We build test equipment for universities. One customer studies insect locomotion and wants a water strider robot: a six-legged machine that walks on the floor and floats and moves itself on water, for its indoor tank.

1. Quantity: one a year.
2. On land it walks at 0.08 m/s or faster and lifts each foot at least 30 mm.
3. On calm fresh water it moves under its own power up to 4 m from the edge, while a helper holds its cable clear. It passes between land and water without refitting.
4. It carries a 0.5 kg instrument pack on top, on land and water, for sessions of 20 minutes.
5. Whatever its legs do, it stays within a 1.8 m square.
6. Without pack and shore cable it weighs at most 4.5 kg, and one person can lift it out with two hands.
7. The tank has an isolated supply of 15 V DC and 60 A, behind a latching stop switch. The robot runs from it, and all drives stalled together must not exceed it.
8. If power fails on water, it stays afloat and upright with its pack, and its circuit boards stay at least 80 mm above the surface.
9. It withstands a brief knock of 13 N, upward or along the body, on whatever keeps it afloat, in any leg position, without being pushed out of position.
10. The customer's computer connects by RS-232, to a nine-pin D-sub socket.
11. Any drive can be replaced at the tank with hand tools.
12. Bought parts and outside work should cost no more than 6,000 euros for the one unit.

# The design

**What the water and the floor ask**

I budget 3.0 kg, but the pieces add up to an estimated 3.5 kg and the leads to 0.3 kg. I therefore size for 3.8 kg plus the 0.5 kg pack: 4.3 kg, or 42.2 N.

- Afloat on four floats, each carries 42.2 / 4 = 10.6 N on average; the pack sits at the rear, so the rear pair carries somewhat more.
- Walking on alternate tripods, one middle foot stands 336 mm from the centre line against two corner feet at 246 mm. It carries 42.2 × 246 / 582 = 17.8 N.
- A knock puts 13 N on a float.
- Lifting puts about 20 N on each of two handholds.

**Four floats, two oars**

| Choice | Taken | Set aside | Why |
|---|---|---|---|
| Buoyancy | a ball on each corner leg | a hull under the body | a hull sits between hips 240 mm apart; afloat under power, the balls stand more than 600 mm apart and resist roll |
| Ball size | 150 mm, displacing 7.1 kg in all | 125 mm | four of those displace 4.1 kg, less than the robot weighs with its pack |
| Propulsion | middle legs row | a propeller | it adds a drive and a shaft seal, while the middle legs must walk anyway |
| Joint drive | a servo in each joint | motors in the body with belts | a 62 g knee servo costs a corner lift only 0.1 N·m; belts would have to cross two other joints |

The 150 mm balls sink about 85 mm. The hips stand 310 mm apart along the body. Corner legs have a 128 mm thigh and 280 mm from knee to float centre. Middle legs have 240 mm and 355 mm, so that the same leg stands on its rubber tip or reaches out as an oar. Each blade is 200 × 54 mm.

**Eighteen joints of one kind**

Each leg has swing, lift and knee. All use a waterproof servo of one standard size, so the same pocket, horn seat and pivot serve every joint. Lifts and corner swings get the stronger version.

| Axis, duty | Asked, N·m | Continuous / peak, N·m |
|---|---|---|
| Middle lift, tripod | 17.8 × 0.172 = 3.1, less about 0.5 for the leg's own weight; half the time, so about 1.8 in effect | 2.0 / 6.0 |
| Middle knee, tripod | 17.8 × 0.068 = 1.2; 0.86 in effect | 1.1 / 4.5 |
| Middle swing, rowing | about 1.55 for 0.8 s in 1.9 s; 1.0 in effect | 1.1 / 4.5 |
| Corner knee, afloat | 10.6 × 0.058 = 0.6 | 1.1 / 4.5 |
| Corner swing, knocked along the body | 13 × 0.394 = 5.1, briefly | 2.0 / 6.0 |

The middle lift has only a tenth of thermal margin. The stronger servos at the corner swings add about 70 g and some cost.

The servo's own bearings carry one fork arm. The other turns in an acetal bush on a 4 mm shoulder screw, about 62 mm from the horn's face. The standing foot tips a hip with 17.8 × 0.216 = 3.8 N·m, or about 62 N at the horn and at the bush. Torque passes from the horn through four M3 screws into the fork, and returns through four screws in the servo's flange.

**Staying up when the power goes**

The servos have no brakes. Brakes on eight corner joints would add mass and cost, so I use printed stops: corner thighs rest at 20° up and knees at 55° down from straight. The float centres then lie 280 sin 35° − 128 sin 20° = 117 mm below the lift axes, which leaves the boards about 130 mm above the water when level. The keel just touches the surface, so the backbone tubes are plugged and the frames drain.

Under power, the thighs also float on these stops, which leaves the corner lifts idle.

**A light backbone**

Three hollow cross members carry the hips. They sit on three aluminium tubes, 25 mm with a 0.5 mm wall: two above and one 93 mm lower. Each tube weighs about 67 g. Stop pins set the centre member and the deck bearers along the tubes, and epoxy holds them.

Flat bars on top double as handholds. With 20 N in the middle of a 310 mm bay, a 15 × 2 mm rail sees at most 1.55 N·m / 10 mm³ = 155 MPa. The whole weight on one rail could bend it, so a label must ask for both.

**Making one robot for 6,000 euros**

Sixteen piece designs have complex shapes. Even at 1,000 euros a mould, moulding them would cost more than twice the target. They are sintered in nylon instead, which also allows closed, ribbed boxes. That process asks for holes to let out powder, and for reaming where a bush or screw must fit.

| Pieces | Material | Process |
|---|---|---|
| Members, bearers, hips, thighs, forks, knee housings, collars, clamps, plugs, float inserts and soles | PA12 | laser-sintered |
| Backbone and leg tubes | aluminium 6061 | sawn, drilled, anodised |
| Cross bars, top rails; low rails | aluminium 6061; 6063 | sawn, drilled, left bare |
| Tray | ABS, 0.8 mm | vacuum-formed, 7° draft |
| Blades; thigh covers | ABS, 1.5; 0.8 mm | laser-cut; covers also bent hot |
| Bushes, board spacers | acetal | turned |
| Circuit boards | FR4 | two and four layers |

Bought: servos with horns, polystyrene net floats with moulded holes, rubber ferrules, screws, inserts, pins, seals and connectors.

**Wet knees**

At the bottom of its lift range a middle knee hangs 240 sin 80° = 236 mm below the lift axis, which is below the waterline. Each sits in a polyethylene bag, sealed on butyl tape at both necks. A silicone bung closes the thigh tube round its lead.

**Power and leads**

All servos stalled draw 38 A at the rear and middle legs and 20 A at the front. Two 5 m tethers feed them. The rear one, 2 × 4 mm² of copper-clad aluminium, drops 38 × 10 × 0.026 / 4 = 2.5 V. With 0.4 V in a servo lead, 12.1 V remains, and the servos need 12 V; this is to be measured, as fuses and contacts take some too. If they take more than the 0.1 V left, the rear cores must be thicker. On the boards each lift and corner swing has a 4 A fuse, and every other servo 3 A. On shore each tether gets an outlet with a slow fuse, 30 A and 20 A. The smaller tether has a smaller plug, which fits only the 20 A outlet.

Swing leads cross no joint. Lift and knee leads arch over the hip, and knee leads also loop behind the lift pivot. Where they lie still they bend to 11 mm, three diameters.

**Assembly and service**

Frame and tubes are bonded on a flat table, then the swing servos go in. Hips, thighs and lower legs follow as units; the oars get their collars, blades and rubber tips after the knee bags. Each slides over its horn and takes one pivot screw and four horn screws. Deck, top frame and leads come last. For service, the same five screws free a fork and four more free the servo. A corner knee first loses its cover, a middle knee its bag. To reach the swing horns, six screws and the ties release the top frame.

**Check against the brief**

1. One a year: met; no piece needs an injection mould.
2. Walking: speed met, at 80 mm in 0.8 s = 0.10 m/s. Foot lift to be tested: the gait raises each foot 35 mm, but the loaded legs give a few millimetres.
3. Rowing 4 m out: to be tested. I estimate 2.7 N of mean thrust against 1.6 N of tether pull. Nothing needs refitting between land and water, but the way in and out is to be tested too. If the computer stays connected afloat, its cable's pull has to be added.
4. Pack for 20 minutes: to be tested, for heat in the middle knees, lifts and swings. The gait sets the middle feet 216 mm out from their hips. With the feet 20 mm closer in, the knees would work at 1.15 of their 1.1 N·m, in bags that hold the heat. Here a knee works at 0.86 of its 1.1, a middle lift at about 1.8 of its 2.0, and a rowing swing at 1.0 of its 1.1.
5. Square: met. Oars straight out span 1,518 mm; corner legs fully forward and back span 1,547 mm.
6. Mass and lifting: met by estimate at 3.8 kg, with a hand on each top rail; to be weighed.
7. Supply: met by the servos' current limits, at 58 A; to be measured.
8. Power failure: to be tested. I estimate 100 mm left under the boards at the worst drift and tilt.
9. Knock: met by estimate at the swings, missed at the corner lifts and knees. An upward knock adds to the 10.6 N on a float: up to 23.6 × 0.35 = 8.3 N·m at a lift and 23.6 × 0.23 = 5.4 at a knee. The stops must be shown to bear this; just off them, the servos peak at 6.0 and 4.5 and give way. These eight need lower gearing, for more torque at the same current. Along the body, at full reach, the swing must hold 13 × 0.394 = 5.1 N·m. The plain servo peaks at 4.5 and would give way, so the four corner swings have the lifts' stronger one, which peaks at 6.0.
10. Console: not shown. The nine-pin socket faces rearward in the tray, but its board needs an RS-232 level converter, which isn't in the model yet. The plug shares that strip with the pack, whose size the buyer must tell us.
11. Drive replacement: met for sixteen drives, with new cable ties. To be tested for the two middle knees, whose new bag must pass over the bonded blade collars.
12. Cost: not costed; quotes for servos, sintering, boards and the rest must be added up before release. Sintering, one servo size and bought floats serve it.

Other weak spots: on land the robot sags without power, which its instructions must warn of. Neighbouring legs can touch, and only limits in the controller keep them apart. A raised, stretched oar can reach the rear tether if the helper lets it hang low; those limits must prevent this too, and be proved on the bench.

design.py (build123d, millimetres) builds the pieces and their assembly, and ends with product, the parts list, where each made piece names the folder of its shop programs. Its other words: bodies: what moves as one, the first standing still; joins: how the copies of a body hold; joints: a tree, each at 0 in the pose drawn; flexible: thin and springy; stops: copies that meet at the end of a range; cables: drawn only; order: each copy with the way it comes from, and how far; show: about six seconds of the product at work; beside: lies by the product; slings: cloth or cord fast to two bodies; carries: the load of its use; yearly: how many are made in a year; spec: the ratings, loads, sizes and flows of such a product; drives: what moves each axis; tools: tool points with their payload; balances: it walks, flies, swims or balances. Part 1 of 3:

FILE: design.py
"""Amphibious water strider robot: four float legs, two legs that both walk and row, three servo axes each."""
import math
from functools import cache

from build123d import *


# Body
HIP_PITCH, HIP_Y, HIP_Z = 310, 120, 316
STATIONS = (-HIP_PITCH, 0, HIP_PITCH)
MEMBER_T, MEMBER_WALL, MEMBER_SHOULDER = 24, 0.9, 2
TUBE_D, TUBE_WALL = 25, 0.5  # drawn aluminium, anodised black
GLUE_GAP = 0.2
TUBE_BORE = TUBE_D + 2 * GLUE_GAP
SPINE_Y, SPINE_DROP, KEEL_DROP, KEEL_R = 40, 11, 104, 18
SPINE_SPOTS = ((-SPINE_Y, -SPINE_DROP), (SPINE_Y, -SPINE_DROP), (0, -KEEL_DROP))
SPINE_L = 2 * HIP_PITCH + MEMBER_T - 2 * MEMBER_SHOULDER
SPINE_EYE, TUBE_PLUG_L = 22, 5
NOTCH_Y, WEB_Y = 95, 68
OUTRIGGER_Y, OUTRIGGER_TOP, OUTRIGGER_T = 137, -44, 9
POST_Y, POST_D, POST_TOP, POST_HOLD = 72, 9, 40, 8
PIVOT_ACCESS, POWDER_HOLE = 8, 8
WEB_WINDOW = ((58, -30), (58, -54), (36, -86))  # half of the window in each face of a member that looks into the body
TOP_SLOT_L, TOP_SLOT_W = 100, 14
RAIL_T, RAIL_W = 2, 15
ANGLE_W, ANGLE_T, ANGLE_GAUGE = 10, 0.8, 5.5  # the low rails' section
LOW_RAIL_Y = OUTRIGGER_Y - ANGLE_GAUGE
RAIL_L, BAR_L = 2 * HIP_PITCH + RAIL_W, 2 * HIP_Y + RAIL_W
BAR_Z = HIP_Z + POST_TOP
RAIL_TOP = BAR_Z + 2 * RAIL_T
LOW_RAIL_TOP = HIP_Z + OUTRIGGER_TOP - OUTRIGGER_T

# Printed pieces are hollow, with a wall where a servo or tube bears and a skin elsewhere
WALL, SKIN, EDGE_R, LEAD_IN = 1.5, 1.2, 2, 0.5
PILOT, CLEAR = 2.3, 3.4  # for 2.9 tapping screws; M3 clearance

# Standard servo, 40 x 20 case with a 48 x 10 hole pattern. Joint frame: Z is the axis, the horn on +Z
SERVO_L, SERVO_W, SERVO_OFFSET = 40, 20, 10
SERVO_BOTTOM, SERVO_TOP, SERVO_NOSE, SERVO_NOSE_D = -14, 22, 24, 13
FLANGE_L, FLANGE_Z, FLANGE_T, FLANGE_HOLE = 54, 13, 2.5, 4.3
FLANGE_SPOTS = [(SERVO_OFFSET + x, y) for x in (-24, 24) for y in (-5, 5)]
SPLINE_D, SPLINE_Z = 6, 20
HORN_D, HORN_T, HORN_TOP, HORN_HUB, HORN_PCD = 24, 3, 30, 9, 16
HORN_SPOTS = [(HORN_PCD / 2 * math.cos(a), HORN_PCD / 2 * math.sin(a)) for a in (math.radians(45 + 90 * k) for k in range(4))]
GROMMET_W, GROMMET_OUT, GROMMET_Z = 5, 1.5, -11
POCKET_L, POCKET_W, LEDGE_T = 41, 20.5, 7
ROOM_NEAR, ROOM_FAR = 17.5, 37.5  # from the axis
HOUSING_W, HOUSING_H = 44, 24
HOUSING_NEAR, HOUSING_FAR, ROOM_W = ROOM_NEAR + WALL, ROOM_FAR + WALL, HOUSING_H - 2 * SKIN

# Servo leads: 3 x 0.34 mm2 in a round polyurethane sheath, bent to three diameters at least, and their ways and ties
LEAD_D, LEAD_GROOVE, LEAD_WINDOW, LEAD_WINDOW_R, WINDOW_RIM = 3.6, 4.4, (13, 10), 3, 2.5
LEAD_BEND, TIE_W, TIE_T, TIE_HEAD = 11, 2.5, 1, 4
BRIDGE_L, BRIDGE_T, TUNNEL_W, TUNNEL_H = 7, 1.5, 3.4, 1.5  # a tie runs under a bridge, on which the leads lie
LEAD_RISE = TUNNEL_H + BRIDGE_T + LEAD_D / 2
KNEE_PLUG, KNEE_PLUG_SPOT = (28, 7, 8.5), (-46, 5, 0)  # JST JWPF, three poles, mated
KNEE_HATCH, KNEE_HATCH_X, KNEE_ROOF = (18, 11), 30, 3

# Horn seat, and the pivot opposite
JAW, HORN_PAD_D, DISH_D, DISH_Z = 29, 28, 23, 33
BUSH_D, BUSH_L, BUSH_BORE, BUSH_FLANGE_D, BUSH_FLANGE_T, BUSH_PAD_D = 7, 6, 4.1, 10, 1, 13
BUSH_OVERSIZE, END_PLAY = 0.08, 0.5
PIVOT_D, PIVOT_L, PIVOT_THREAD, PIVOT_THREAD_L, PIVOT_HEAD_D, PIVOT_HEAD_H = 4, 12, 3, 7, 7, 3  # shoulder screw
PIVOT_HEAD_Z, PIVOT_INSERT_L = JAW + BUSH_L + END_PLAY, 8
PIVOT_BOSS_D, PIVOT_BOSS_END = 9, JAW - BUSH_FLANGE_T - END_PLAY
PIVOT_SEAT = PIVOT_L - PIVOT_HEAD_Z + PIVOT_BOSS_END
PIVOT_BOSS_L = PIVOT_SEAT + PIVOT_INSERT_L
SADDLE_L, SADDLE_TOP, SADDLE_RIB = 20, PIVOT_BOSS_L - PIVOT_BOSS_END, 2

# Links
HIP_HALF, HIP_NOSE, HIP_WINDOW_R, LIFT_X, LIFT_DROP = 35, 16, 6, 44, 10
LINK_H, FORK_IN, FORK_OUT, FORK_R = 30, 32, 39, 8
THIGH_WALLS, HIP_FORK_WALLS, KNEE_FORK_WALLS = (SKIN, 2), (SKIN, WALL), (1, 1.3)  # forks are closed boxes: their webs and flanges
FORK_VENT, FORK_VENT_X, BUSH_DISH_D = 5, 19, 26  # powder and water leave by the vents
THIGH_L, THIGH_REACH, THIGH_BASE, THIGH_SPINE_W, THIGH_BLOCK = 128, 38, 18, 30, 26
FORK_REACH, FORK_BASE, FORK_END = 47, 14, 112
HIP_FORK_REACH, HIP_FORK_BASE, HIP_FORK_END = 38, 19, 95
HIP_FORK_SLOT, HIP_FORK_SLOT_Z = (37, 18), -9.5  # bares the lead's seal, and gives the lead room to bend aside
HIP_FORK_RIM, HIP_FORK_RIM_X = 4, 24  # the inner web is so thick round that slot, and along its edges to so near the axis
ARM_TIE_RUN, ARM_TIE_SKEW = 22, 20  # from that slot the lead slants to its tie, which aims it under the lift's pivot, so that its loop flexes gently
SEAM_W, SEAM_DEPTH = 0.8, 0.4
KNEE_WINDOW, KNEE_WINDOW_X, KNEE_WINDOW_Z = (22, 12), 22, -14
SOCKET_D, SOCKET_ROOT_D, SOCKET_DEPTH, SOCKET_EYE = 28, 29.5, 30, 22
CROSS_PIN_D, CROSS_PIN_L, CROSS_PIN_HOLE = 2, 28, 2.2  # solid pins, bonded into their holes
DRAIN_D, DRAIN_Z = 4, 22
BUNG_D, BUNG_L, BUNG_SQUEEZE, BUNG_HEAD_D, BUNG_HEAD_T, BUNG_BARB_D, BUNG_BARB_L = 12, 4, 1.2, 16, 2, 15, 2.5  # the seal on a middle knee's lead
SHANK_L, MID_THIGH_L, OAR_L = 280, 240, 355
KNEE_BLOCK, KNEE_END = 50, 92
LIFT_STOP, KNEE_STOP = 20, -55  # where a corner leg comes to rest without power
EAR_R, EAR_PAD, LUG_GAP, LUG_HALF, LUG_ROOT = 24, 10, 1, 10, 32  # two ears on each hip's lower jaw stop its swing on a lug in the member's notch
SPUR_T, SPUR_Z, SPUR_FOOT, SPUR_TOP = 3, 13.5, 36, 42  # the thigh's spurs meet the hip's nose between these heights over the lift axis
NOSE_X, CHIN_R, CHIN_ROOT, CHIN_TIP = 35, 120, 42, 51  # the thigh's round nose; its chin meets the knee fork between the last two
STAY_T, STAY_R, STAY_H, STAY_GAP, STAY_NECK_R = 0.8, 1, 24, 1.5, 4
STAY_START, STAY_END, STAY_BRIDGE_W, STAY_RISE = 38, 126, 22, 17
STAY_IN = FORK_OUT + STAY_GAP
STAY_SPOTS = [(THIGH_REACH + THIGH_BASE / 2, y) for y in (-7, 7)]
STAY_TOP_X = STAY_END - STAY_BRIDGE_W + 4.5
STAY_PILOT, STAY_CLEAR, STAY_BOSS_D = 1.7, 2.4, 5.5
STAY_PROP_SPOT, STAY_PROP_D = (84, -8), 4
STRAP_W, STRAP_T, STRAP_DROP, STRAP_CURL, STRAP_LEG = 18, 1, 62, 22, 3

# Floats
FLOAT_D, FLOAT_BORE = 150, 28.5  # sold with its hole
INSERT_D, INSERT_H, INSERT_Z = 50, 13, 71  # the collar, and its height over the ball's centre
INSERT_SLEEVE, INSERT_SEAT, INSERT_DEPTH = 28, 36, 59
SOLE_T, SOLE_ARC, SOLE_SPIGOT = 0.8, 31, 5  # the cap that the float walks on
FOOT_R = FLOAT_D / 2 + SOLE_T
TUBE_START = FORK_END - SOCKET_DEPTH
SHANK_TUBE_L = SHANK_L - INSERT_Z - INSERT_H + INSERT_SEAT - TUBE_START

# Oars
MID_TUBE_START = HIP_FORK_END - SOCKET_DEPTH
SEAL_MOUTH = MID_TUBE_START - BUNG_L - BUNG_HEAD_T
MID_TUBE_L = MID_THIGH_L - KNEE_END + SOCKET_DEPTH - MID_TUBE_START
TIP_D, TIP_L, TIP_SOLE = 31, 40, 8
OAR_TUBE_L = OAR_L - TIP_SOLE - TUBE_START
ROOT_COLLAR_X, ROOT_COLLAR_L, TIP_COLLAR_X, TIP_COLLAR_L = 113, 45, 285, 28
COLLAR_CENTRES = (ROOT_COLLAR_X + ROOT_COLLAR_L / 2, TIP_COLLAR_X + TIP_COLLAR_L / 2)
FIN_L, FIN_T, FIN_END, BLADE_SCREW_Y = 16, 6, 28, 22
BLADE_T, BLADE_TOP, BLADE_BOTTOM, BLADE_R = 1.5, 16, 70, 4
BLADE_L = TIP_COLLAR_X + TIP_COLLAR_L - ROOT_COLLAR_X
FILM_T = 0.3
TAPE_START, TAPE_ARC, TAPE_WING = -135, 100, 30
BUTYL_T = 0.5  # sealing tape under each neck of a bag
NECK_R = SOCKET_D / 2 + BUTYL_T
BAND_W, BAND_T, BAND_BITE = 3, 1, 0.4  # the band is stretched on, and sinks so far into the neck
SLEEVE_START, SLEEVE_END, SLEEVE_NECK = -86, 108, 8
ZIP_W, ZIP_L = 180, 14
# Sections of each bag, along the thigh and then along the oar: place, half width, half height, rise, drift sideways; creases and loose corners are left off
RIGHT_BAG = (((-60, 84, 22, 3, 0), (-32, 77, 33, 6, 0)), ((28, 74, 50, 5, 0), (62, 62, 38, 4, 0), (85, 36, 24, 2, 0)))
LEFT_BAG = (((-60, 86, 27, 3, -8), (-32, 82, 40, 8, -18)), ((28, 78, 50, 4, -19), (62, 66, 41, 4, -10), (85, 37, 25, 2, -2)))

# Deck
BEARER_W, BEARER_RISE, BEARER_T, BEARER_Y, BEARER_BOSS = 7, 15, 4, 57, 9
DECK_Z = HIP_Z - SPINE_DROP + BEARER_RISE
TRAY_X, TRAY_L, TRAY_W, TRAY_H, TRAY_T = -155, 282, 216, 32, 0.8
TRAY_R, TRAY_FLOOR_R, TRAY_DRAFT = 26, 7, 7
TRAY_BEARERS, TRAY_SCREW_Y = (-255, -70), 90
BOARD_T, BOARD_HOLE, BOARD_R = 1.2, 3.2, 2
SPACER_D, SPACER_L = 6, 8
CPU_L, CPU_W = 66, 86
CPU_HOLES = [(x, y) for x in (-28, 28) for y in (-38, 38)]
CARRIER_W, CARRIER_INSET = 125, 5.5  # carriers have their origin under the middle of the CPU board
REAR_CARRIER, FRONT_CARRIER = (-62, 86), (-34, 74)
REAR_HOLES = [(x, y) for x in (REAR_CARRIER[0] + CARRIER_INSET, REAR_CARRIER[1] - CARRIER_INSET) for y in (-BEARER_Y, BEARER_Y)] + [(72, 0)]
FRONT_HOLES = [(x, y) for x in (FRONT_CARRIER[0] + CARRIER_INSET, FRONT_CARRIER[1] - CARRIER_INSET) for y in (-BEARER_Y, BEARER_Y)]
SERIAL_L, SERIAL_W = 32, 52
SERIAL_HOLES = [(9, -21), (9, 21)]
DSUB_W, DSUB_H, DSUB_DEPTH, DSUB_NOSE = 31, 12.5, 10.5, (16.3, 7.9, 6)  # DE-9 socket, IEC 60807
REAR_X, REAR_Y, FRONT_X, SERIAL_X, SERIAL_Y = -114, 20, 168, -193, 26
BOARD_BEARERS = sorted({FRONT_X - x for x, _ in FRONT_HOLES})
CLAMP_XS, CLAMP_PITCH, CLAMP_W, CLAMP_H, CLAMP_PINCH = (-66, 50), 16, 7, 5, 0.5  # tether clamps on the right rail
LOW_TIE_RUN, RAIL_TIE_RUN, BAR_TIE_Y = 84, 115, 94  # cable ties on the low rails, top rails and cross bars

# Wiring. Sockets lie in their carrier's frame; each pair is rear carrier, front carrier
WIRE_D, CONSOLE_D, RIBBON_T, TETHER_DS = 1.6, 3, 1, (3.4, 2.8)
SOCKET_X, SOCKET_COUNTS, SOCKET_PITCH = 57, (12, 6), 9.5  # Molex Nano-Fit, side by side, every latch facing the board's free edge
SOCKET_YS = [[(k - (count - 1) / 2) * SOCKET_PITCH for k in range(count)] for count in SOCKET_COUNTS]
POWER_SPOTS, POWER_PITCH = ((REAR_CARRIER[1] - CARRIER_INSET, -42), (FRONT_CARRIER[1] - CARRIER_INSET, 42)), 7.2  # XT60, its plus pin toward the middle
LINK_X, LINK_YS, LINK_PITCH = 45, (56, -56), 2.5  # JST XH, across the board from the XT60
SOCKET_RISE, ARCH_FOOT, ARCH_TOP, KNEE_LOOPS = 32, 16, 390, (23, 15)  # leads over their sockets, over the hips, and round the lift pivots of a middle and a corner leg
RIBBON_X, CPU_RIBBON_X = 40, 25
CONSOLE_SPOT, SERIAL_SOCKET_X = (-54, 30), 11
PLUG_SIZES, PLUG_WALL = ((16, 16, 8, POWER_PITCH, 3.5), (14, 10, 5, 5, 2)), 0.8  # XT60, XT30: length, width, height, pitch, pin
PLUG_SPOTS = ((690, -640), (760, -545))
TETHER_SPANS = (((-68, -190, 378), (-88, -316, 418), (-72, -403, 465), (2, -490, 472), (150, -533, 400), (370, -580, 300), (560, -625, 70)),
                ((66, -175, 364), (98, -234, 345), (180, -315, 320), (287, -402, 290), (450, -467, 230), (620, -513, 150), (700, -540, 25)))
WRAP_L, WRAP_STOPS = 24, (1, 4)  # tape round the front tether's cores, at these points of its span

# Legs: name, hip station, side, and the pose: swing from square to the body, and lift from level
CORNER_LEGS = (("rear right", -HIP_PITCH, -1, -14, 13), ("rear left", -HIP_PITCH, 1, 36, 14), ("front right", HIP_PITCH, -1, 9, 8), ("front left", HIP_PITCH, 1, -31, 12))
RIGHT_KNEE, LEFT_KNEE = 34, 43
MIDDLE_LEGS = (("middle right", 0, -1, 1, -34, RIGHT_KNEE), ("middle left", 0, 1, 2, -39, LEFT_KNEE))
TRAVEL = 90
CORNER_SWING, MIDDLE_SWING = 35, 0  # the middle of each swing's travel, turned from square toward the nearer end of the body
CORNER_LIFT_RANGE, CORNER_KNEE_RANGE = (LIFT_STOP - TRAVEL, LIFT_STOP), (KNEE_STOP - TRAVEL, KNEE_STOP)
MIDDLE_LIFT_RANGE, MIDDLE_KNEE_RANGE = (-80, 40), (-120, 45)

UP = (Align.CENTER, Align.CENTER, Align.MIN)
DOWN = (Align.CENTER, Align.CENTER, Align.MAX)
ALONG = (Align.MIN, Align.CENTER, Align.CENTER)
BACK = (Align.MAX, Align.CENTER, Align.CENTER)
Z_TO_X = Rot(0, 90, 0)
LIFT_AXIS = Pos(LIFT_X, 0, -LIFT_DROP) * Rot(-90, 0, 0)  # in the hip block; a link's Y points down
LIFT_SEAT = LIFT_AXIS * Rot(0, 0, -90)
# Bridges for the ties, all on the pivots' side: Z stands off the face, and the leads run along X toward the frame
HIP_BRIDGE = Location(Plane((40, -HOUSING_W / 2, 28), x_dir=(0, 0, 1), z_dir=(0, -1, 0)))
THIGH_BRIDGE = Location(Plane((43, LINK_H / 2, -HOUSING_W / 2 - LEAD_RISE), x_dir=(-1, 0, 0), z_dir=(0, 1, 0)))
ARM_BRIDGE = Pos(SEAL_MOUTH - LEAD_BEND, 0, -FORK_IN) * Rot(0, 0, 180 - ARM_TIE_SKEW) * Pos(ARM_TIE_RUN, 0, 0)


def swing_seat(side):
    """The swing servo in a cross member, its case pointing inboard."""
    return Pos(0, side * HIP_Y, 0) * Rot(0, 0, -90 * side)


def on_low_rail(x, side):
    return Pos(x, side * LOW_RAIL_Y, LOW_RAIL_TOP) * Rot(0, 0, 90 - 90 * side)


# Features that the pieces share

@cache
def bore(d, depth):
    """A hole from z = 0 down, with its lead-in."""
    with BuildPart() as hole:
        Cylinder(d / 2, depth, align=DOWN)
        Cone(d / 2, d / 2 + LEAD_IN, LEAD_IN, align=DOWN)
    return hole.part


def polar(radius, angle):
    return radius * math.cos(math.radians(angle)), radius * math.sin(math.radians(angle))


@cache
def bridge(leads):
    """Carries so many leads side by side along X, over a tunnel for their tie."""
    with BuildPart() as part:
        with BuildSketch(Plane.XZ) as section:
            Rectangle(BRIDGE_L, TUNNEL_H + BRIDGE_T, align=(Align.CENTER, Align.MIN))
            fillet(section.vertices().group_by(Axis.Y)[-1], BRIDGE_T)
            Rectangle(TUNNEL_W, 2 * TUNNEL_H, mode=Mode.SUBTRACT)
        extrude(amount=leads * LEAD_D / 2, both=True)
    return part.part


@cache
def servo_room(near):
    """The room for a servo: open on the horn side, with two ledges for its flange, a groove through the near one for its grommet and lead,
    and under the servo a saddle: a deck on crossed ribs, which ties the pivot's boss to both side walls."""
    floor, length, middle = HOUSING_W / 2 - WALL, near + ROOM_FAR, (ROOM_FAR - near) / 2
    with BuildPart() as room:
        with Locations((middle, 0, -floor)):
            Box(length, POCKET_W, floor + HOUSING_W / 2, align=UP)
            Box(length, ROOM_W, floor + FLANGE_Z - LEDGE_T, align=UP)
        for span, depth in ((length, WALL), (ROOM_NEAR + ROOM_FAR, LEDGE_T)):
            with BuildSketch(Plane.XY.offset(FLANGE_Z)):
                with Locations((ROOM_FAR - span / 2, 0)):
                    Rectangle(span, POCKET_W)
                with Locations((SERVO_OFFSET, 0)):
                    Rectangle(POCKET_L, POCKET_W, mode=Mode.SUBTRACT)
                    Rectangle(POCKET_L + 2 * GROMMET_OUT, GROMMET_W + LEAD_IN, mode=Mode.SUBTRACT)
                Rectangle(2 * near, LEAD_GROOVE, mode=Mode.SUBTRACT)
                with Locations(*FLANGE_SPOTS):
                    Circle(PILOT / 2, mode=Mode.SUBTRACT)
            extrude(amount=-depth, mode=Mode.SUBTRACT)
        with BuildSketch(Plane.XY.offset(FLANGE_Z)):
            with Locations((SERVO_OFFSET, 0)):
                Rectangle(POCKET_L + 2 * LEAD_IN, POCKET_W)
        extrude(amount=-LEAD_IN, taper=45)
        with Locations((0, 0, SADDLE_TOP)):
            Box(SADDLE_L, ROOM_W, SKIN, align=DOWN, mode=Mode.SUBTRACT)
            Box(SADDLE_RIB, ROOM_W, floor + SADDLE_TOP, align=DOWN, mode=Mode.SUBTRACT)
            Box(SADDLE_L, SADDLE_RIB, floor + SADDLE_TOP, align=DOWN, mode=Mode.SUBTRACT)
    return room.part


def seat_servo(place, near=ROOM_NEAR):
    """Cuts a servo's room into the piece being built, and adds the boss of the opposite pivot: one bore holds the screw's shoulder and the brass insert on which it seats."""
    add(place * servo_room(near), mode=Mode.SUBTRACT)
    with Locations(place * Pos(0, 0, -PIVOT_BOSS_END)):
        Cylinder(PIVOT_BOSS_D / 2, PIVOT_BOSS_L, align=UP)
    add(place * Pos(0, 0, -PIVOT_BOSS_END) * Rot(180, 0, 0) * bore(PIVOT_D, PIVOT_BOSS_L), mode=Mode.SUBTRACT)


def bare_gear_cover(place):
    """Cuts the walls down beside a servo's gear cover."""
    with Locations(place * Pos(SERVO_OFFSET, 0, FLANGE_Z + FLANGE_T)):
        Box(SERVO_L, 2 * HOUSING_H, HOUSING_W, align=UP, mode=Mode.SUBTRACT)


@cache
def lead_window(slot):
    """A round-cornered window through a wall from x = 0 to -WALL, in line with a servo's grommet. Its plug passes it; with a slot, the lead is just laid in."""
    with BuildPart() as window:
        with BuildSketch(Plane.YZ):
            with Locations((0, GROMMET_Z)):
                RectangleRounded(*LEAD_WINDOW, LEAD_WINDOW_R)
                if slot:
                    Rectangle(LEAD_GROOVE, HOUSING_W, align=(Align.CENTER, Align.MIN))
        extrude(amount=-WALL)
    return window.part


@cache
def jaw_seats():
    """What a fork's arms lose: the slot that pilots the horn, its screw holes and dish, and the seat of the bush."""
    with BuildPart() as seats:
        with BuildSketch(Plane.XY.offset(HORN_TOP)):
            Circle(HORN_D / 2 + 0.15)
            Rectangle(HORN_D, HORN_D + 0.3, align=(Align.MAX, Align.CENTER))
        extrude(amount=JAW - HORN_TOP)
        with BuildSketch(Plane.XY.offset(HORN_TOP)):
            Circle(SPLINE_D / 2)
            with Locations(*HORN_SPOTS):
                Circle(CLEAR / 2)
        extrude(amount=DISH_Z - HORN_TOP)
        with Locations((0, 0, DISH_Z)):
            Cylinder(DISH_D / 2, FORK_OUT - DISH_Z, align=UP)
        add(Pos(0, 0, -JAW) * bore(BUSH_D, BUSH_L))
        with Locations((0, 0, -JAW - BUSH_L)):
            Cylinder(BUSH_DISH_D / 2, FORK_OUT - JAW - BUSH_L, align=DOWN)
    return seats.part


@cache
def fork(reach, base, walls, rib_z):
    """Two closed arms on a closed box, which begins at reach from the axis. Ribs cross the box at each arm, and at rib_z, where a socket or spine stands on it."""
    end, (web, flange) = reach + base, walls
    with BuildPart() as room:
        with BuildSketch(Plane.XZ):
            Rectangle(end - WALL, 2 * (FORK_OUT - web), align=(Align.MIN, Align.CENTER))
            RectangleRounded(2 * (reach + web), 2 * (FORK_IN + web), FORK_R + web, mode=Mode.SUBTRACT)
        extrude(amount=LINK_H / 2 - flange, both=True)
        Cylinder(HORN_PAD_D / 2, 2 * FORK_OUT, mode=Mode.SUBTRACT)
        for z in (rib_z, -rib_z, FORK_IN - FORK_R / 4, FORK_R / 4 - FORK_IN):
            with BuildSketch(Plane.XY.offset(z)):
                Rectangle(2 * end, LINK_H)
                with Locations((reach + base / 2, 0)):
                    Circle(FORK_VENT / 2, mode=Mode.SUBTRACT)
                with Locations((end - WALL, LINK_H / 2 - flange)):
                    Circle(DRAIN_D / 2, mode=Mode.SUBTRACT)
            extrude(amount=web / 2, both=True, mode=Mode.SUBTRACT)
        with Locations((FORK_VENT_X, 0, 0)):
            Cylinder(FORK_VENT / 2, 2 * (FORK_IN + web))
        with Locations(*[Pos(end, 0, way * DRAIN_Z) * Z_TO_X for way in (-1, 1)]):
            Cylinder(FORK_VENT / 2, WALL, align=DOWN)
    with BuildPart() as part:
        with BuildSketch():
            Circle(LINK_H / 2)
            Rectangle(end, LINK_H, align=(Align.MIN, Align.CENTER))
        extrude(amount=FORK_OUT, both=True)
        fillet(part.faces().sort_by(Axis.X)[-1].edges().filter_by(Axis.Y), EDGE_R)
        with BuildSketch(Plane.XZ):
            RectangleRounded(2 * reach, 2 * FORK_IN, FORK_R)
        extrude(amount=LINK_H / 2, both=True, mode=Mode.SUBTRACT)
        add(room.part, mode=Mode.SUBTRACT)
        with Locations((0, 0, JAW)):
            Cylinder(HORN_PAD_D / 2, FORK_IN - JAW, align=UP)
        with Locations((0, 0, -FORK_IN)):
            Cylinder(BUSH_DISH_D / 2, BUSH_L - FORK_IN + JAW - WALL, align=DOWN, mode=Mode.SUBTRACT)
        with Locations((0, 0, -JAW)):
            Cylinder(BUSH_PAD_D / 2, BUSH_L, align=DOWN)
        add(jaw_seats(), mode=Mode.SUBTRACT)
    return part.part


@cache
def socket(length):
    """A tube socket from its flared root at x = 0 to its mouth at length, with a shoulder for the tube and a hole for the cross pin."""
    seat, outer, inner, root = length - SOCKET_DEPTH, SOCKET_D / 2, TUBE_BORE / 2, SOCKET_ROOT_D / 2
    with BuildPart() as part:
        with BuildSketch():
            Polygon((0, root), (0, inner), (seat - 2 * WALL, inner), (seat - WALL, SOCKET_EYE / 2), (seat, SOCKET_EYE / 2), (seat, inner),
                    (length - LEAD_IN, inner), (length, inner + LEAD_IN), (length, outer), (4 * WALL, outer), (WALL, root), align=None)
        revolve(axis=Axis.X)
        with Locations((length - SOCKET_DEPTH / 2, 0, 0)):
            Cylinder(CROSS_PIN_HOLE / 2, SOCKET_D + 2, mode=Mode.SUBTRACT)
    return part.part


def tube(length, holes=()):
    with BuildPart() as part:
        with BuildSketch(Plane.YZ):
            Circle(TUBE_D / 2)
            Circle(TUBE_D / 2 - TUBE_WALL, mode=Mode.SUBTRACT)
        extrude(amount=length)
        for x in holes:
            with Locations((x, 0, 0)):
                Cylinder(CROSS_PIN_HOLE / 2, TUBE_D + 2, mode=Mode.SUBTRACT)
    return part.part


def flat_bar(length, width, holes):
    with BuildPart() as part:
        with BuildSketch():
            Rectangle(length, width)
            with Locations(*[(x, 0) for x in holes]):
                Circle(CLEAR / 2, mode=Mode.SUBTRACT)
        extrude(amount=RAIL_T)
    return part.part


def board(x0, x1, width, holes):
    with BuildPart() as part:
        with BuildSketch():
            with Locations(((x0 + x1) / 2, 0)):
                RectangleRounded(x1 - x0, width, BOARD_R)
            with Locations(*holes):
                Circle(BOARD_HOLE / 2, mode=Mode.SUBTRACT)
        extrude(amount=BOARD_T)
    return part.part


# Body

@cache
def swing_lug(turn):
    """The post on which a hip's ears stop, in the swing servo's frame. It stands in the notch, turned as far as the middle of the hip's travel."""
    flanks = [polar(HIP_Y - NOTCH_Y + MEMBER_WALL, turn + way * LUG_HALF) for way in (1, -1)]
    buttress = [(LUG_ROOT, math.copysign(MEMBER_T / 2 - MEMBER_WALL, turn))] if turn else []
    with BuildPart() as part:
        with BuildSketch(Plane.XY.offset(OUTRIGGER_TOP)):
            with BuildLine():
                face = CenterArc((0, 0), HIP_NOSE + LUG_GAP, turn - LUG_HALF, 2 * LUG_HALF)
                Polyline(face @ 1, flanks[0], *buttress, flanks[1], face @ 0)
            make_face()
        extrude(amount=-HOUSING_W / 2 - OUTRIGGER_TOP)
    return part.part


def cross_member(closed_end, swing):
    """A hollow bulkhead with a swing servo and its stop at each end, three tube seats, posts for the top frame, outriggers for the low rails and a drain in its keel."""
    top, foot, end = HOUSING_W / 2, OUTRIGGER_TOP - OUTRIGGER_T, HIP_Y + HOUSING_NEAR
    keel = -KEEL_DROP - KEEL_R
    half = [(end, top), (end, -top), (NOTCH_Y, -top), (NOTCH_Y, OUTRIGGER_TOP), (OUTRIGGER_Y, OUTRIGGER_TOP), (OUTRIGGER_Y, foot), (WEB_Y, foot), (KEEL_R, keel)]
    with BuildPart() as part:
        with BuildSketch(Plane.YZ) as outline:
            Polygon(*reversed(half), *[(-y, z) for y, z in half], align=None)
            fillet(outline.vertices().group_by(Axis.Y)[0], KEEL_R)
            fillet([v for v in outline.vertices() if abs(abs(v.X) - NOTCH_Y) < 0.1 or abs(abs(v.X) - WEB_Y) < 0.1], 4)
        extrude(amount=MEMBER_T / 2, both=True)
        fillet([e for e in part.edges().filter_by(Axis.Z) if abs(e.center().Y) > OUTRIGGER_Y - 0.1], EDGE_R)
        with BuildSketch(Plane.YZ):
            add(outline.sketch_local)
            offset(amount=-MEMBER_WALL, kind=Kind.INTERSECTION)
            with Locations(*[(side * HIP_Y, 0) for side in (-1, 1)]):
                Rectangle(2 * HOUSING_FAR, HOUSING_W, mode=Mode.SUBTRACT)
            with Locations(*SPINE_SPOTS):
                Circle(TUBE_BORE / 2 + SKIN, mode=Mode.SUBTRACT)
        extrude(amount=MEMBER_T / 2 - MEMBER_WALL, both=True, mode=Mode.SUBTRACT)
        with BuildSketch(Plane.YZ) as window:
            Polygon(*reversed(WEB_WINDOW), *[(-y, z) for y, z in WEB_WINDOW], align=None)
            fillet(window.vertices(), 4)
        extrude(amount=MEMBER_T / 2, both=not closed_end, mode=Mode.SUBTRACT)
        with BuildSketch(Plane.XY.offset(top)):
            SlotOverall(TOP_SLOT_L, TOP_SLOT_W, rotation=90)
        extrude(amount=-MEMBER_WALL, mode=Mode.SUBTRACT)
        with Locations((0, 0, keel)):
            Cylinder(DRAIN_D / 2, 2 * MEMBER_WALL, align=UP, mode=Mode.SUBTRACT)
        for y, z in SPINE_SPOTS:
            add(Pos(MEMBER_T / 2, y, z) * Z_TO_X * bore(TUBE_BORE, MEMBER_T - MEMBER_SHOULDER * closed_end), mode=Mode.SUBTRACT)
            with Locations(Pos(0, y, z) * Z_TO_X):
                Cylinder(SPINE_EYE / 2, MEMBER_T, mode=Mode.SUBTRACT)
        for side in (-1, 1):
            seat_servo(swing_seat(side))
            bare_gear_cover(swing_seat(side))
            add(swing_seat(side) * Pos(-ROOM_NEAR, 0, 0) * lead_window(slot=True), mode=Mode.SUBTRACT)
            add(swing_seat(side) * swing_lug(side * swing))
            with Locations((0, side * POST_Y, top)):
                Cone(POST_D / 2 + 2, POST_D / 2, POST_TOP - top, align=UP)
            add(Pos(0, side * POST_Y, POST_TOP) * bore(PILOT, POST_HOLD), mode=Mode.SUBTRACT)
            with Locations((0, side * POST_Y, top - MEMBER_WALL)):
                Cone(POST_D / 2 + 2 - WALL, POST_D / 2 - 1, POST_TOP - POST_HOLD - top + MEMBER_WALL, align=UP, mode=Mode.SUBTRACT)
            with Locations((0, side * LOW_RAIL_Y, foot)):
                Cylinder(POST_D / 2, OUTRIGGER_T, align=UP)
                Cylinder(PILOT / 2, OUTRIGGER_T, align=UP, mode=Mode.SUBTRACT)
            with Locations((0, side * HIP_Y, foot)):
                Cylinder(PIVOT_ACCESS / 2, OUTRIGGER_T, align=UP, mode=Mode.SUBTRACT)
            with Locations((0, side * (WEB_Y + 12), foot)):
                Cylinder(POWDER_HOLE / 2, 2 * MEMBER_WALL, align=UP, mode=Mode.SUBTRACT)
    return part.part


def make_end_member():
    return cross_member(closed_end=True, swing=CORNER_SWING)


def make_centre_member():
    return cross_member(closed_end=False, swing=MIDDLE_SWING)


# Stop pins cross the tubes on the far side of the centre member and of each bearer, which are pushed up to them and bonded there
CENTRE_STOP = (MEMBER_T + CROSS_PIN_D) / 2
BEARER_STOPS = [x - math.copysign(BEARER_W + CROSS_PIN_D, x) / 2 for x in (*TRAY_BEARERS, *BOARD_BEARERS)]
KEEL_HOLES = [SPINE_L / 2 + CENTRE_STOP]
SPINE_HOLES = [*KEEL_HOLES, *(SPINE_L / 2 + x for x in BEARER_STOPS)]


def make_spine_tube():
    return tube(SPINE_L, SPINE_HOLES)


def make_keel_tube():
    return tube(SPINE_L, KEEL_HOLES)


def make_tube_plug():
    """Seals a spine tube, whose end lies at x = 0, and fills the eye in the end member."""
    bore_r = TUBE_D / 2 - TUBE_WALL - GLUE_GAP
    with BuildPart() as part:
        with BuildSketch():
            Polygon((-MEMBER_SHOULDER, 0), (-MEMBER_SHOULDER, SPINE_EYE / 2 - GLUE_GAP), (0, SPINE_EYE / 2 - GLUE_GAP), (0, bore_r), (TUBE_PLUG_L - LEAD_IN, bore_r), (TUBE_PLUG_L, bore_r - LEAD_IN),
                    (TUBE_PLUG_L, bore_r - WALL), (WALL, bore_r - WALL), (WALL - MEMBER_SHOULDER, bore_r - 2 * WALL), (WALL - MEMBER_SHOULDER, 0), align=None)
        revolve(axis=Axis.X)
    return part.part


CLAMP_HOLES = [x + s * CLAMP_PITCH / 2 for x in CLAMP_XS for s in (-1, 1)]
TETHER_RAIL_HOLES = [*STATIONS, *CLAMP_HOLES]
CROSS_BAR_HOLES = [s * y for y in (POST_Y, HIP_Y) for s in (-1, 1)]


def make_top_rail():
    return flat_bar(RAIL_L, RAIL_W, STATIONS)


def make_tether_rail():
    return flat_bar(RAIL_L, RAIL_W, TETHER_RAIL_HOLES)


def make_cross_bar():
    return flat_bar(BAR_L, RAIL_W, CROSS_BAR_HOLES)


ANGLE_SECTION = [(ANGLE_GAUGE - y, -z) for y, z in ((0, 0), (ANGLE_W, 0), (ANGLE_W, ANGLE_T), (ANGLE_T, ANGLE_T), (ANGLE_T, ANGLE_W), (0, ANGLE_W))]


def make_low_rail():
    """An angle; its top is z = 0, its holes lie on y = 0, and its heel is outboard on +Y."""
    with BuildPart() as part:
        with BuildSketch(Plane.YZ):
            Polygon(*ANGLE_SECTION, align=None)
        extrude(amount=RAIL_L / 2, both=True)
        with Locations(*[(x, 0) for x in STATIONS]):
            Cylinder(CLEAR / 2, ANGLE_T, align=DOWN, mode=Mode.SUBTRACT)
    return part.part


def bearer(screw_y):
    """Slides onto the two upper tubes and carries the tray or the front board; its top is z = 0."""
    with BuildPart() as part:
        with BuildSketch(Plane.YZ):
            Rectangle(2 * screw_y, BEARER_T, align=(Align.CENTER, Align.MAX))
            with Locations((-SPINE_Y, -BEARER_RISE), (SPINE_Y, -BEARER_RISE)):
                Circle(TUBE_BORE / 2 + WALL)
                Rectangle(SPINE_EYE, BEARER_RISE, align=(Align.CENTER, Align.MIN))
        extrude(amount=BEARER_W / 2, both=True)
        for side in (-1, 1):
            with Locations((0, side * screw_y, 0)):
                Cylinder(BEARER_W / 2, BEARER_BOSS, align=DOWN)
            add(Pos(0, side * screw_y, 0) * bore(PILOT, BEARER_BOSS), mode=Mode.SUBTRACT)
            add(Pos(BEARER_W / 2, side * SPINE_Y, -BEARER_RISE) * Z_TO_X * bore(TUBE_BORE, BEARER_W), mode=Mode.SUBTRACT)
    return part.part


def make_tray_bearer():
    return bearer(TRAY_SCREW_Y)


def make_board_bearer():
    return bearer(BEARER_Y)


def tray_form(inset, extra=0):
    """The tray's outside, or with an inset its inside; extra carries the walls on past the rim."""
    flare = math.tan(math.radians(TRAY_DRAFT))
    with BuildPart() as part:
        with BuildSketch(Plane.XY.offset(TRAY_H + extra)):
            grow = extra * flare - inset
            RectangleRounded(TRAY_L + 2 * grow, TRAY_W + 2 * grow, TRAY_R + grow)
        extrude(amount=inset - TRAY_H - extra, taper=TRAY_DRAFT)
        fillet(part.faces().sort_by(Axis.Z)[0].edges(), TRAY_FLOOR_R - inset)
    return part.part


TRAY_HOLES = ([(x - TRAY_X, s * TRAY_SCREW_Y) for x in TRAY_BEARERS for s in (-1, 1)] + [(REAR_X + x - TRAY_X, REAR_Y + y) for x, y in REAR_HOLES]
              + [(SERIAL_X + x - TRAY_X, SERIAL_Y + y) for x, y in SERIAL_HOLES])


def make_tray():
    with BuildPart() as part:
        add(tray_form(0))
        add(tray_form(TRAY_T, 1), mode=Mode.SUBTRACT)
        with Locations(*TRAY_HOLES):
            Cylinder(CLEAR / 2, TRAY_T, align=UP, mode=Mode.SUBTRACT)
    return part.part


def tether_clamp(core_d):
    """A saddle that pinches the two cores of a tether onto the rail."""
    with BuildPart() as part:
        with BuildSketch():
            SlotCenterToCenter(CLAMP_PITCH, CLAMP_W)
            with GridLocations(CLAMP_PITCH, 0, 2, 1):
                Circle(CLEAR / 2, mode=Mode.SUBTRACT)
        extrude(amount=CLAMP_H)
        with BuildSketch(Plane.XZ):
            RectangleRounded(2 * (core_d + CLAMP_PINCH), 2 * (core_d - CLAMP_PINCH), 1)
        extrude(amount=CLAMP_W / 2, both=True, mode=Mode.SUBTRACT)
    return part.part


def make_rear_clamp():
    return tether_clamp(TETHER_DS[0])


def make_front_clamp():
    return tether_clamp(TETHER_DS[1])


def make_spacer():
    with BuildPart() as part:
        Cylinder(SPACER_D / 2, SPACER_L, align=UP)
        Cylinder(BOARD_HOLE / 2, SPACER_L, align=UP, mode=Mode.SUBTRACT)
    return part.part


def make_rear_carrier():
    return board(*REAR_CARRIER, CARRIER_W, REAR_HOLES + CPU_HOLES)


def make_front_carrier():
    return board(*FRONT_CARRIER, CARRIER_W, FRONT_HOLES + CPU_HOLES)


def make_cpu_board():
    return board(-CPU_L / 2, CPU_L / 2, CPU_W, CPU_HOLES)


def make_serial_board():
    return board(-SERIAL_L / 2, SERIAL_L / 2, SERIAL_W, SERIAL_HOLES)


# Legs

def make_hip_block():
    """A jaw over the swing servo, with the lift servo upright behind a window in its nose. The lower jaw has two ears, between which the member's lug stands."""
    front, back, ear = LIFT_X + HOUSING_H / 2, LIFT_X - HOUSING_H / 2, 180 - TRAVEL / 2 - LUG_HALF
    with BuildSketch() as plan:
        with Locations((-HIP_NOSE, 0)):
            Rectangle(HIP_NOSE + front, HOUSING_W, align=(Align.MIN, Align.CENTER))
        fillet(plan.vertices().group_by(Axis.X)[0], HIP_NOSE)
    with BuildSketch() as eared:
        add(plan.sketch)
        Circle(EAR_R)
        Polygon((0, 0), polar(2 * EAR_R, ear), polar(2 * EAR_R, -ear), align=None, mode=Mode.SUBTRACT)
        Circle(HIP_NOSE)
    with BuildPart() as part:
        with BuildSketch(Plane.XY.offset(-JAW)):
            add(plan.sketch)
        extrude(amount=HIP_HALF + JAW)
        with BuildSketch(Plane.XY.offset(-JAW)):
            add(eared.sketch)
        extrude(amount=JAW - HIP_HALF)
        fillet(part.faces().sort_by(Axis.X)[-1].edges().filter_by(Axis.Y), EDGE_R)
        with BuildSketch(Plane.XZ):
            RectangleRounded(2 * back, 2 * JAW, 2)
        extrude(amount=HOUSING_W / 2, both=True, mode=Mode.SUBTRACT)
        for way, hub, rim in ((1, HORN_PAD_D, plan), (-1, BUSH_PAD_D, eared)):
            with BuildSketch(Plane.XY.offset(way * JAW)):
                add(rim.sketch)
                offset(amount=-WALL)
                Rectangle(2 * (back - 2), HOUSING_W - 2 * WALL, mode=Mode.INTERSECT)
                Circle(hub / 2, mode=Mode.SUBTRACT)
                if rim is eared:  # the ears are solid where they strike
                    with Locations(polar(EAR_R, ear), polar(EAR_R, -ear)):
                        Circle(EAR_PAD, mode=Mode.SUBTRACT)
            extrude(amount=way * (HIP_HALF - JAW - SKIN), mode=Mode.SUBTRACT)
        with Locations((LIFT_X, 0, ROOM_FAR - LIFT_DROP)):
            Box(POCKET_W, HOUSING_W - 2 * WALL, HIP_HALF - WALL + LIFT_DROP - ROOM_FAR, align=UP, mode=Mode.SUBTRACT)
        near = HIP_HALF - WALL - LIFT_DROP
        seat_servo(LIFT_SEAT, near)
        add(LIFT_SEAT * Pos(-near, 0, 0) * lead_window(slot=False), mode=Mode.SUBTRACT)
        with BuildSketch(Plane.YZ.offset(front)):
            with Locations((SADDLE_TOP, 0)):
                RectangleRounded(HOUSING_W + HIP_WINDOW_R, SERVO_L, HIP_WINDOW_R, align=(Align.MIN, Align.CENTER))
        extrude(amount=(POCKET_W - HOUSING_H) / 2, mode=Mode.SUBTRACT)
        with Locations((back, 0, HIP_HALF)):
            Box(SEAM_W, HOUSING_W, SEAM_DEPTH, align=DOWN, mode=Mode.SUBTRACT)
        add(HIP_BRIDGE * bridge(2))
        add(jaw_seats(), mode=Mode.SUBTRACT)
    return part.part


@cache
def knee_block(back, near):
    """The box round a knee servo."""
    with BuildPart() as part:
        with Locations((-back, 0, 0)):
            Box(back + HOUSING_FAR, HOUSING_H, HOUSING_W, align=ALONG)
        fillet(part.edges().filter_by(Axis.Z), EDGE_R)
        seat_servo(Location(), near)
        bare_gear_cover(Location())
    return part.part


def turned(x, y, angle):
    """A point of a link's side view, turned downward about the joint."""
    return tuple(Vector(x, y).rotate(Axis.Z, angle))[:2]


@cache
def knee_nose():
    """The hollow round nose on a corner knee's box. It droops to a chin, on which the knee fork stops."""
    half = HOUSING_H / 2
    root, tip = (turned(x, -LINK_H / 2, -KNEE_STOP) for x in (CHIN_ROOT, CHIN_TIP))
    with BuildPart() as part:
        for wall, cheek, mode in ((0, 0, Mode.ADD), (SKIN, WALL, Mode.SUBTRACT)):
            with BuildSketch(Plane.XY.offset(cheek - HOUSING_W / 2)):
                with Locations((NOSE_X + half - CHIN_R, 0)):
                    Circle(CHIN_R - wall)
                Rectangle(2 * CHIN_R, CHIN_R, align=(Align.CENTER, Align.MIN), mode=Mode.INTERSECT)
                with Locations((NOSE_X, 0)):
                    Circle(half - wall)
                Polygon((NOSE_X, -half), (CHIN_TIP, -half), (CHIN_TIP, tip[1]), tip, root, (NOSE_X - half, half), (NOSE_X, half), align=None, mode=Mode.INTERSECT)
            extrude(amount=HOUSING_W / 2 + FLANGE_Z - 2 * cheek, mode=mode)
        Box(2 * ROOM_FAR, POCKET_W, HOUSING_W, mode=Mode.SUBTRACT)
    return part.part


def make_thigh():
    """Corner leg: the fork on the lift servo with two spurs that stop on the hip's nose, a hollow spine that flares into the floor of the knee servo's box, and that box.
    The knee's lead drops through a rimmed window in the floor, just short of the servo, and runs outside the spine to a tie under the fork."""
    start, end = THIGH_REACH + THIGH_BASE, THIGH_L - THIGH_BLOCK
    with BuildPart() as part:
        add(fork(THIGH_REACH, THIGH_BASE, THIGH_WALLS, (THIGH_SPINE_W - SKIN) / 2))
        add(Pos(THIGH_L, 0, 0) * knee_block(THIGH_BLOCK, THIGH_BLOCK - WALL))
        add(Pos(THIGH_L, 0, 0) * knee_nose())
        for way in (-1, 1):
            with BuildSketch(Plane.XY.offset(way * SPUR_Z)):
                foot, top = (turned(HOUSING_H / 2, -height, LIFT_STOP) for height in (SPUR_FOOT, SPUR_TOP))
                Polygon(foot, top, (start, -LINK_H / 2), (THIGH_REACH, -LINK_H / 2), align=None)
            extrude(amount=SPUR_T / 2, both=True)
        with Locations(STAY_PROP_SPOT):
            Cylinder(STAY_PROP_D / 2, 2 * STAY_IN)
        for inset, stop, mode in ((0, end + WALL, Mode.ADD), (SKIN, end, Mode.SUBTRACT)):
            for x, height, flare in ((start, LINK_H, 0), (stop, HOUSING_H, (HOUSING_W - THIGH_SPINE_W) / 2)):
                with BuildSketch(Plane.YZ.offset(x)):
                    with Locations((0, -flare / 2)):
                        Rectangle(height - 2 * inset, THIGH_SPINE_W + flare - 2 * inset)
            loft(ruled=True, mode=mode)
        with Locations(Pos(start, 0, 0) * Z_TO_X, Pos(end + WALL, 0, 0) * Z_TO_X):
            Cylinder(POWDER_HOLE / 2, WALL, align=DOWN, mode=Mode.SUBTRACT)
        for rim, mode in ((WINDOW_RIM, Mode.ADD), (0, Mode.SUBTRACT)):
            with BuildSketch(Plane.XY.offset(WALL - HOUSING_W / 2)):
                with Locations((end + WALL + LEAD_WINDOW[0] / 2, 0)):
                    SlotOverall(LEAD_WINDOW[0] + 2 * rim, LEAD_WINDOW[1] + 2 * rim)
            extrude(amount=-2 * WALL, mode=mode)
        fillet(part.edges(Select.LAST).group_by(Axis.Z)[0], WALL / 2)
        with BuildSketch(Plane.XZ.offset(POCKET_W / 2)):
            with Locations((THIGH_L + KNEE_WINDOW_X, KNEE_WINDOW_Z)):
                RectangleRounded(*KNEE_WINDOW, LEAD_WINDOW_R)
        extrude(amount=(HOUSING_H - POCKET_W) / 2, mode=Mode.SUBTRACT)
        add(THIGH_BRIDGE * bridge(1))
        for way in (-1, 1):
            with Locations(*[(x, y, way * (STAY_IN - 4)) for x, y in STAY_SPOTS]):
                Cylinder(STAY_BOSS_D / 2, 8)
                Cylinder(STAY_PILOT / 2, 8, mode=Mode.SUBTRACT)
        with Locations(Pos(STAY_TOP_X, -STAY_RISE, 0) * Rot(-90, 0, 0)):
            Cylinder(STAY_BOSS_D / 2 + 1, STAY_RISE - POCKET_W / 2, align=UP)
            Cylinder(STAY_PILOT / 2, STAY_RISE - POCKET_W / 2, align=UP, mode=Mode.SUBTRACT)
    return part.part


def make_thigh_stay():
    """A strip along each side of the thigh, bridged over the knee."""
    with BuildPart() as part:
        with BuildSketch(Plane.YZ.offset(STAY_START)) as section:
            with Locations((-STAY_RISE - STAY_T, 0)):
                RectangleRounded(4 * STAY_RISE, 2 * (STAY_IN + STAY_T), STAY_R + STAY_T, align=(Align.MIN, Align.CENTER))
            with Locations((-STAY_RISE, 0)):
                RectangleRounded(4 * STAY_RISE, 2 * STAY_IN, STAY_R, align=(Align.MIN, Align.CENTER), mode=Mode.SUBTRACT)
        extrude(amount=STAY_END - STAY_START)
        with BuildSketch() as side:
            neck = STAY_END - STAY_BRIDGE_W
            Polygon((STAY_START, STAY_H / 2), (STAY_START, -STAY_H / 2), (neck, -STAY_H / 2), (neck, -2 * STAY_RISE), (STAY_END, -2 * STAY_RISE), (STAY_END, STAY_H / 2), align=None)
            fillet(side.vertices().sort_by_distance((neck, -STAY_H / 2))[0], STAY_NECK_R)
            with Locations(*STAY_SPOTS):
                Circle(STAY_CLEAR / 2, mode=Mode.SUBTRACT)
        extrude(amount=2 * STAY_IN, both=True, mode=Mode.INTERSECT)
        with Locations(Pos(STAY_TOP_X, -STAY_RISE, 0) * Rot(90, 0, 0)):
            Cylinder(STAY_CLEAR / 2, STAY_T, align=UP, mode=Mode.SUBTRACT)
    return part.part


def socket_fork(reach, base, walls, end):
    """A fork on a tube socket, whose floor is closed."""
    with BuildPart() as part:
        add(fork(reach, base, walls, (SOCKET_D - SKIN) / 2))
        add(Pos(reach + base - WALL, 0, 0) * socket(end - reach - base + WALL))
    return part.part


def make_knee_fork():
    """Carries a shank or an oar, and closes the top of its tube."""
    with BuildPart() as part:
        add(socket_fork(FORK_REACH, FORK_BASE, KNEE_FORK_WALLS, FORK_END))
        with Locations(Pos(FORK_REACH, 0, 0) * Z_TO_X):
            Cylinder(POWDER_HOLE / 2, SKIN, align=UP, mode=Mode.SUBTRACT)
    return part.part

@cache
def hip_fork_rim():
    """Frames the lead's slot inside the hip fork's box, and runs on along both flanges into the arms. It carries the twist of a walking foot past the slot."""
    length, width = HIP_FORK_SLOT
    with BuildPart() as part:
        with BuildSketch(Plane.XZ):
            RectangleRounded(2 * (HIP_FORK_REACH + HIP_FORK_RIM), 2 * (FORK_IN + HIP_FORK_RIM), FORK_R + HIP_FORK_RIM)
            RectangleRounded(2 * HIP_FORK_REACH, 2 * FORK_IN, FORK_R, mode=Mode.SUBTRACT)
        extrude(amount=LINK_H / 2, both=True)
        with BuildSketch(Plane.YZ.offset(HIP_FORK_RIM_X)):
            Rectangle(LINK_H, 2 * FORK_OUT)
            Rectangle(width, 2 * FORK_OUT, mode=Mode.SUBTRACT)
            with Locations((0, HIP_FORK_SLOT_Z)):
                Rectangle(width, length + 2 * HIP_FORK_RIM)
        extrude(amount=HIP_FORK_REACH, mode=Mode.INTERSECT)
    return part.part


def make_hip_fork():
    """Carries the thigh tube of a middle leg. The knee's lead leaves the tube by a seal in a bulkhead, and crosses a rimmed slot to a tie on the pivot's arm."""
    with BuildPart() as part:
        add(socket_fork(HIP_FORK_REACH, HIP_FORK_BASE, HIP_FORK_WALLS, HIP_FORK_END))
        add(hip_fork_rim())
        with BuildSketch(Plane.YZ.offset(HIP_FORK_REACH - EDGE_R)):
            with Locations((0, HIP_FORK_SLOT_Z)):
                SlotOverall(*HIP_FORK_SLOT, rotation=90)
        extrude(amount=HIP_FORK_BASE + EDGE_R - 4 * WALL, mode=Mode.SUBTRACT)
        with Locations(Pos(HIP_FORK_REACH + HIP_FORK_BASE, 0, 0) * Z_TO_X):
            Cylinder(HIP_FORK_SLOT[1] / 2, WALL, align=DOWN, mode=Mode.SUBTRACT)
        with Locations(Pos(MID_TUBE_START, 0, 0) * Z_TO_X):
            Cylinder(TUBE_BORE / 2, WALL, align=DOWN)
            Cylinder(BUNG_HEAD_D / 2, BUNG_L, align=DOWN)
        add(Pos(MID_TUBE_START - BUNG_L, 0, 0) * Rot(0, -90, 0) * bore(BUNG_D, BUNG_L), mode=Mode.SUBTRACT)
        add(ARM_BRIDGE * bridge(1))
    return part.part


def make_knee_housing():
    """Middle leg: the knee servo's box on a socket. The servo's short lead is laid in by a slot, and its plug by a hatch; from the plug a lead runs straight up the tube."""
    with BuildPart() as part:
        add(knee_block(KNEE_BLOCK, ROOM_NEAR))
        with Locations((2 * WALL - KNEE_BLOCK, 0, (SKIN - KNEE_ROOF) / 2)):
            Box(KNEE_BLOCK - HOUSING_NEAR - 2 * WALL, ROOM_W, HOUSING_W - SKIN - KNEE_ROOF, align=ALONG, mode=Mode.SUBTRACT)
        add(Pos(-ROOM_NEAR, 0, 0) * lead_window(slot=True), mode=Mode.SUBTRACT)
        with BuildSketch(Plane.XY.offset(HOUSING_W / 2)):
            with Locations((-KNEE_HATCH_X, 0)):
                SlotOverall(*KNEE_HATCH)
            Rectangle(2 * KNEE_HATCH_X, LEAD_GROOVE)
        extrude(amount=-KNEE_ROOF, mode=Mode.SUBTRACT)
        with Locations(Pos(2 * WALL - KNEE_BLOCK, 0, 0) * Z_TO_X):
            Cylinder(SOCKET_ROOT_D / 2, 2 * WALL, align=DOWN)
            Cylinder(SOCKET_EYE / 2 - 1, 2 * WALL, align=DOWN, mode=Mode.SUBTRACT)
        add(Pos(-KNEE_BLOCK, 0, 0) * Rot(0, 0, 180) * socket(KNEE_END - KNEE_BLOCK))
    return part.part


SHANK_TUBE_HOLES = (SOCKET_DEPTH / 2,)
MID_TUBE_HOLES = (SOCKET_DEPTH / 2, MID_TUBE_L - SOCKET_DEPTH / 2)
OAR_TUBE_HOLES = (SOCKET_DEPTH / 2, *(x - TUBE_START for x in COLLAR_CENTRES))


def make_shank_tube():
    return tube(SHANK_TUBE_L, SHANK_TUBE_HOLES)


def make_thigh_tube():
    return tube(MID_TUBE_L, MID_TUBE_HOLES)


def make_oar_tube():
    return tube(OAR_TUBE_L, OAR_TUBE_HOLES)


def make_float_insert():
    """A hollow collar, whose skirt stands on the ball, on a blind sleeve that keeps water out of the shank; z = 0 is the skirt's edge."""
    rim, sleeve, seat, foot = INSERT_D / 2, INSERT_SLEEVE / 2, INSERT_H - INSERT_SEAT, -INSERT_DEPTH
    with BuildPart() as part:
        with BuildSketch(Plane.XZ) as section:
            Polygon((0, foot), (sleeve - 1, foot), (sleeve, foot + 1), (sleeve, INSERT_H - SKIN), (rim - SKIN, INSERT_H - SKIN), (rim - SKIN, -SKIN), (rim, -SKIN), (rim, INSERT_H),
                    (TUBE_BORE / 2 + LEAD_IN, INSERT_H), (TUBE_BORE / 2, INSERT_H - LEAD_IN), (TUBE_BORE / 2, seat), (SOCKET_EYE / 2, seat), (SOCKET_EYE / 2, seat - SKIN),
                    (sleeve - 1, seat - 2 * SKIN), (sleeve - 1, foot + WALL), (0, foot + WALL), align=None)
            fillet(section.vertices().group_by(Axis.X)[-1].sort_by(Axis.Y)[-1], WALL)
        revolve(axis=Axis.Z)
        with Locations((0, 0, -INSERT_Z)):
            Sphere(FLOAT_D / 2, mode=Mode.SUBTRACT)
        with BuildSketch(Plane.XZ):
            add(section.sketch_local)
            Rectangle(INSERT_SLEEVE, 2 * INSERT_DEPTH, mode=Mode.INTERSECT)
        revolve(axis=Axis.Z)
    return part.part


def make_float_sole():
    """A cap that takes the wear of walking and closes the float's hole, in which its spigot pilots it; the origin is the ball's centre."""
    spigot, top = INSERT_SLEEVE / 2, SOLE_SPIGOT - FLOAT_D / 2
    with BuildPart() as part:
        with BuildSketch(Plane.XZ):
            with BuildLine():
                inside, outside = (CenterArc((0, 0), radius, -90, SOLE_ARC) for radius in (FLOAT_D / 2, FOOT_R))
                Line(inside @ 0, outside @ 0)
                Line(inside @ 1, outside @ 1)
            make_face()
            root = -math.sqrt(FOOT_R ** 2 - spigot ** 2) + SOLE_T / 2
            Polygon((spigot - 1, root), (spigot, root), (spigot, top - LEAD_IN), (spigot - LEAD_IN, top), (spigot - 1, top), align=None)
        revolve(axis=Axis.Z)
    return part.part


def collar(length):
    """A ring pinned and bonded to the oar, with a slotted fin for the blade."""
    with BuildPart() as part:
        with Locations(Z_TO_X):
            Cylinder(SOCKET_D / 2, length)
        chamfer(part.edges().filter_by(GeomType.CIRCLE), LEAD_IN)
        with BuildSketch():
            RectangleRounded(FIN_L, FIN_END, 3, align=(Align.CENTER, Align.MIN))
            with Locations((0, BLADE_SCREW_Y)):
                Circle(CLEAR / 2, mode=Mode.SUBTRACT)
        extrude(amount=FIN_T / 2, both=True)
        with Locations((0, BLADE_TOP, 0)):
            Box(FIN_L, FIN_END, BLADE_T + 0.2, align=(Align.CENTER, Align.MIN, Align.CENTER), mode=Mode.SUBTRACT)
        add(Pos(-length / 2, 0, 0) * Rot(0, -90, 0) * bore(TUBE_BORE, length), mode=Mode.SUBTRACT)
        Cylinder(CROSS_PIN_HOLE / 2, SOCKET_D + 2, mode=Mode.SUBTRACT)
    return part.part


def make_root_collar():
    return collar(ROOT_COLLAR_L)


def make_tip_collar():
    return collar(TIP_COLLAR_L)


BLADE_HOLES = [(x - ROOT_COLLAR_X, BLADE_SCREW_Y - BLADE_TOP) for x in COLLAR_CENTRES]


def make_blade():
    with BuildPart() as part:
        with BuildSketch():
            RectangleRounded(BLADE_L, BLADE_BOTTOM - BLADE_TOP, BLADE_R, align=(Align.MIN, Align.MIN))
            with Locations(*BLADE_HOLES):
                Circle(CLEAR / 2, mode=Mode.SUBTRACT)
        extrude(amount=BLADE_T)
    return part.part


BUSH_CHAMFER = 0.3


def make_pivot_bush():
    """Its flange, above z = 0, takes the thrust between fork and housing."""
    with BuildPart() as part:
        Cylinder((BUSH_D + BUSH_OVERSIZE) / 2, BUSH_L, align=DOWN)
        chamfer(part.edges().filter_by(GeomType.CIRCLE).sort_by(Axis.Z)[0], BUSH_CHAMFER)
        Cylinder(BUSH_FLANGE_D / 2, BUSH_FLANGE_T, align=UP)
        Cylinder(BUSH_BORE / 2, 4 * BUSH_L, mode=Mode.SUBTRACT)
    return part.part


# Bought pieces

def make_float():
    """A net float of expanded polystyrene, as moulded with its centre hole."""
    with BuildPart() as part:
        Sphere(FLOAT_D / 2)
        Cylinder(FLOAT_BORE / 2, FLOAT_D, mode=Mode.SUBTRACT)
    return part.part
